Process engineers who print fine dots in photoresist need to know how close together the dots can stand and how well their outlines survive. They want a test photomask for a contact aligner: a flat plate that is pressed against a coated wafer and copies its pattern at full size in one exposure. Round and cornered dots must be left standing as pillars in positive resist, over a range of spacings. The user then finds the closest group that still prints cleanly.

The mask lies in a square nest and is held by vacuum on its back. The groove seals directly on the plate, 5 to 20 mm in from the edges. The mask works in a clean room and is washed repeatedly in acetone, isopropanol, sulfuric acid with peroxide, and deionised water.

The maker is a small precision glass shop. It cannot coat glass or write micrometre patterns, but may send such work out. It makes 2,000 masks a year, and customers may order other dot sizes without waiting for new tooling.

| Subject | Target or limit |
|---|---|
| Outline, SEMI P1 5-inch mask | 126.6 ±0.2 mm square, 2.3 ±0.1 mm thick |
| Holder nest | 127.1 to 127.6 mm square |
| Dot size under test | 5 ±0.5 µm |
| Spacings | from 5 µm to at least 40 µm |
| Each test area | at least 10 mm across |
| Position on a 100 mm wafer | all test areas at least 3 mm inside its rim |
| Identification | dot shape readable on the wafer with a 10× loupe |
| Exposure light | 250 to 436 nm; clear areas pass at least 80%, dark areas at most 0.5% |
| Light reflected back to the wafer by dark areas | at most 15% |
| Flatness of the face on the wafer | within 10 µm |
| Vacuum contact | survives 0.2 bar across the plate, carried only at its rim |

The designer's answer:

**What the exposure and the holder ask**

The mask has two jobs. Optically, it must put sharp 5 µm shadows on a wafer that touches it. Mechanically, it must be a flat plate that a holder can grip by vacuum and a chemist can wash in acid.

Blur grows with the gap between pattern and resist, roughly as the square root of wavelength times gap. At 0.4 µm light and a 10 µm gap that is √(0.4 × 10) = 2 µm, already a large part of a 5 µm dot. So nothing may stand proud of the pattern, and the pattern must lie on the face that touches the wafer.

The worst mechanical case is vacuum contact at 0.2 bar with no wafer behind the plate.

**1. One bare plate, with no frame or cover**

A frame would protect the edges, but a rim on the wafer side could strike the wafer's chuck and hold the wafer off. A cover over the pattern would add its own thickness to the gap. I use a single plate, 126.6 mm square and 2.3 mm thick, flat on both faces. The holder's groove seals on the polished back without a gasket. There are no holes, steps or pockets to trap wash liquid.

**2. Quartz glass for the plate**

Soda-lime glass is easier to get and polish, but it absorbs the short end of the 250 to 436 nm range. Synthetic quartz glass passes the whole range. Its main loss is reflection, about 4% at each face, so 0.96 × 0.96 = 92% gets through. It also bears the solvents and the acid wash.

Strength at the fixed thickness, taking the full side as the span with simply supported edges:

- Stress = 0.287 × 0.02 MPa × 126.6² / 2.3² = 17 MPa.
- At the thinnest permitted plate, 2.2 mm, it is 19 MPa.
- Polished quartz breaks at about 50 MPa. The usual safety factor of four for glass under vacuum allows 50 / 4 = 12.5 MPa, so the plate lacks margin and could break into sharp pieces.

The outline rules out a plate thick enough to cure this. Every polished plate must therefore pass a proof load on each face in turn, carried at its rim, before it is coated; the load has to be worked out for repeated vacuum and worn faces, and some plates will be lost to it.

The plate's volume is about 36.7 cm³. At 2.2 g/cm³ it weighs 81 g.

**3. A thin metal film for the shadows**

Photographic emulsion can carry fine patterns, but it is soft, several micrometres thick, and would not survive the acid wash. Recesses cut in the quartz and filled with absorber would have flanks that bend light, and would spoil a face that can otherwise be lapped whole.

I choose 90 nm of chromium, which bonds to quartz and should reach optical density 3, or 0.1% transmission. Bare chromium would reflect almost half the light back at the wafer and expose resist under the dots. A 20 nm layer of chromium oxide over it should bring that to about 11% at 436 nm. Both films are etched together. Repeated washing in sulfuric acid with peroxide can thin the oxide and raise the reflection. How many washes the film bears isn't shown yet and has to be tested before release.

The total step is 0.11 µm. By the same blur rule it adds only √(0.4 × 0.11) = 0.2 µm.

**4. Sixteen arrays: shape by column, spacing by row**

Positive resist stays where it is shaded, so the dots are opaque on a clear field. Four columns carry circles, hexagons, squares and triangles. These run from no corners to sharp 60° corners, so rounding shows up by comparison. Four rows carry spaces of 5, 12.5, 25 and 50 µm between 5 µm dots.

Each array is 13 mm square at 15 mm pitch, leaving 2 mm between neighbours. The block is 58 mm square. A five-by-five grid at the same size would be 73 mm square, with its corners 51.6 mm from the middle, off a 100 mm wafer even when centred.

The block sits 4.5 mm to one side of the plate's centre and 2 mm away from the keys' end. Its farthest corner is at 33.5 and 31 mm, which is 45.6 mm from the middle.

The geometry gives each array's outer square. The dots themselves go to the mask writer as data.

**5. A key for every column**

The dots are too small to identify by eye, and contact printing mirrors the layout. A solid 2 mm symbol therefore stands about 2 mm from the end of each column and prints with it. A circle and a hexagon of this size differ by only 0.13 mm at the flats, so a loupe is needed. The keys also mark the row order: the 5 µm spaces are always in the row next to them.

**6. A clear window inside an opaque border**

The clear field is 77 mm square. It leaves 5 mm beside the block at the nearest side and 7.5 mm above the arrays and below the keys. Outside it the film stays on.

- The field starts 24.8 mm from the plate's edge, so the vacuum groove, which ends at 20 mm, lies behind opaque film and does not print.
- The mask writer exposes only the window, well away from the edges where spun resist is uneven.

The coating fixture holds the plate by its corners and leaves bare triangles there with 6 mm legs. They lie far outside the wafer, so light through them does no harm.

**7. Edges that do not chip**

A chip could scratch the wafer or start a crack. Both faces have 0.5 mm chamfers all round, and the corners have a 1 mm radius. This leaves a 1.3 mm upright land to bear on the nest's sides. The film ends where the chamfer begins.

**How it is made**

The glass shop does the following:

1. Cut squares from annealed quartz sheet, with stock on both faces.
2. Grind the edges and corners with a diamond wheel, then chamfer.
3. Lap both faces parallel and polish them. This needs plain faces with nothing engraved.
4. Proof-load every plate behind a guard, then wash and measure.

A mask foundry does the rest, since the shop cannot coat glass or write the pattern:

1. Sputter the chromium, then the oxide in the same run.
2. Spin on resist, write the pattern by laser, and develop.
3. Wet-etch both films and strip the resist.
4. Clean and inspect.

Copying from a master would save writing time, but each new dot size would need a new master, and the master's defects would be repeated. At 2,000 a year, about eight each working day, direct writing from data is practical.

Wet etching cuts sideways about as far as it cuts down. Dots and keys are therefore enlarged by 0.11 µm a side in the data. There is only one patterned layer, so the writer can centre it from the plate's edges without alignment marks.

**Assembly and use**

There are no bought parts and nothing to assemble. The finished plate is packed upright in a clean case. In use:

1. Handle it by the edges and lay it in the nest, coated face toward the wafer.
2. Push two edges against the nest's sides and apply vacuum to the back.

**Check against the brief**

| Target | Verdict |
|---|---|
| Outline | Met at the nominal size: 126.6 mm square, 2.3 mm thick; the tolerances are to be measured on each polished plate |
| Nest | Met: the largest plate, 126.8 mm, has 0.3 mm total play in the smallest nest |
| Dots 5 ±0.5 µm | To be tested on the etched film |
| Spacings | Met in the layout: 5 to 50 µm |
| Test area | Met: 13 mm |
| Inside the wafer's rim | Met: 4.4 mm when centred, 3.5 mm with the smallest plate pushed 0.6 mm off both ways in the largest nest and the wafer centred on that nest |
| Identification | Met for shape: 2 mm keys |
| Clear areas | To be tested: about 92% expected |
| Dark areas | To be tested: 0.1% expected |
| Reflection | To be tested: about 11% expected at 436 nm, perhaps more at shorter wavelengths, so the oxide's thickness must first be worked out for the whole 250 to 436 nm range |
| Flatness | To be tested: polishing limit set at 8 µm; sag under its own weight is below 1 µm |
| 0.2 bar at the rim | Not yet met: 19 MPa at the thinnest plate, against 12.5 MPa allowed without a proof load |

**Weak spots I accept**

- Rows have no written labels, so the user must count from the keys.
- The film touches every wafer and will wear. A scratched mask must be replaced.
- The coating fixture leaves ragged edges at the bare corners.
- Film quality and dot size depend on the foundry, so they need inspection there.

**Open points**

- No mask may be released for vacuum contact until the proof load is set and the plates pass it. The model doesn't have this proof load yet: it still shows only the 2.3 mm plate, which lacks margin without it.

design.py (build123d, millimetres) builds the pieces and their assembly, and ends with product, the parts list, where each made piece names the folder of its shop programs. Its other words: bodies: what moves as one, the first standing still; order: each copy with the way it comes from, and how far; stands: false if it is held, hung or bolted down; part_of: the larger machine; yearly: how many are made in a year; spec: the ratings, loads, sizes and flows of such a product.

FILE: design.py
from math import cos, radians

from build123d import *


# Quartz plate: SEMI P1 5-inch mask blank, for a nest 0.5 to 1 larger; both faces are flat and polished all over
SIDE = 126.6
THICK = 2.3
CORNER_R = 1
CHAMFER = 0.5  # round both faces, against chips

# Absorber on the face that touches the wafer, optical density 3; a mask foundry sputters, writes and etches it on the polished plate
CHROMIUM = 0.00009  # bonds to the quartz and blocks the light
OXIDE = 0.00002  # brown chromium oxide over it, against reflection
FILM = CHROMIUM + OXIDE

# Pattern, in the film alone, seen from the coated face
FIELD = 77  # clear square inside the opaque border
BARE_CORNER = 6  # legs of the triangles that the coating fixture shades; their ragged edges are straight here
ARRAY = 13
ARRAY_PITCH = 15
FIRST_X, FIRST_Y = -18, -20.5  # middle of the lower left array
KEY = 2  # the symbol that names each column's dot shape
KEY_Y = -30
# One dot shape a column: (corners, circle through them per unit of size, turn): circle, hexagon, square, triangle
SHAPES = [(0, 1, 0), (6, 1, 0), (4, 1 / cos(radians(45)), 45), (3, 1 / cos(radians(30)), 0)]
DOT = 0.005  # the dots go to the mask writer as data
SPACES = [0.005, 0.0125, 0.025, 0.05]  # between dots, one a row

COLUMNS = [FIRST_X + i * ARRAY_PITCH for i in range(len(SHAPES))]
ROWS = [FIRST_Y + i * ARRAY_PITCH for i in range(len(SPACES))]


def make_mask():
    with BuildPart() as mask:
        with BuildSketch():
            RectangleRounded(SIDE, SIDE, CORNER_R)
        extrude(amount=THICK)
        chamfer(mask.edges().filter_by(Plane.XY), CHAMFER)

        # The film, at its true thickness
        with BuildSketch(Plane.XY.offset(THICK)):
            border = Rectangle(SIDE - 2 * CHAMFER, SIDE - 2 * CHAMFER)
            chamfer(border.vertices(), BARE_CORNER - 2 * CHAMFER)
            Rectangle(FIELD, FIELD, mode=Mode.SUBTRACT)
            # Each array is drawn as the square that its dots fill
            with Locations([(x, y) for x in COLUMNS for y in ROWS]):
                Rectangle(ARRAY, ARRAY)
            for x, (corners, across, turn) in zip(COLUMNS, SHAPES):
                with Locations((x, KEY_Y)):
                    if corners:
                        RegularPolygon(KEY * across / 2, corners, rotation=turn)
                    else:
                        Circle(KEY / 2)
        extrude(amount=FILM)
    return mask.part


if __name__ == "__main__":
    assembly = Compound(children=[
        Location((0, 0, SIDE / 2), (90, 0, 0)) * make_mask(),  # Mask-1
    ])

product = {
    "name": "Chrome-on-quartz photomask, 5 inch",
    "yearly": 2000,
    # The brown is the film's oxide; field, corners, edges and back are bare, clear quartz, but share the piece's one finish
    "pieces": {"Mask": {"folder": "mask", "material": "quartz glass", "finish": "#54403a chrome", "inside": "clear"}},
    "bodies": {"mask": ["Mask-1"]},
    "order": [{"put": ["Mask-1"]}],
    "stands": False,  # carried by its edges, and held by vacuum on its back in the aligner
    "part_of": "contact mask aligner",
    "spec": {
        "size": [SIDE, THICK, SIDE],
        "grams": 81,
        "mates": [["Mask-1", "mask 126.6"]],
        "wafer": 100,
        "wetted": ["Mask-1"],
        "meets": ["photoresist", "acetone", "isopropanol", "H2SO4", "H2O2", "deionised water"],
        "range_c": [20, 90],  # from the clean room to the resist bake
    },
}
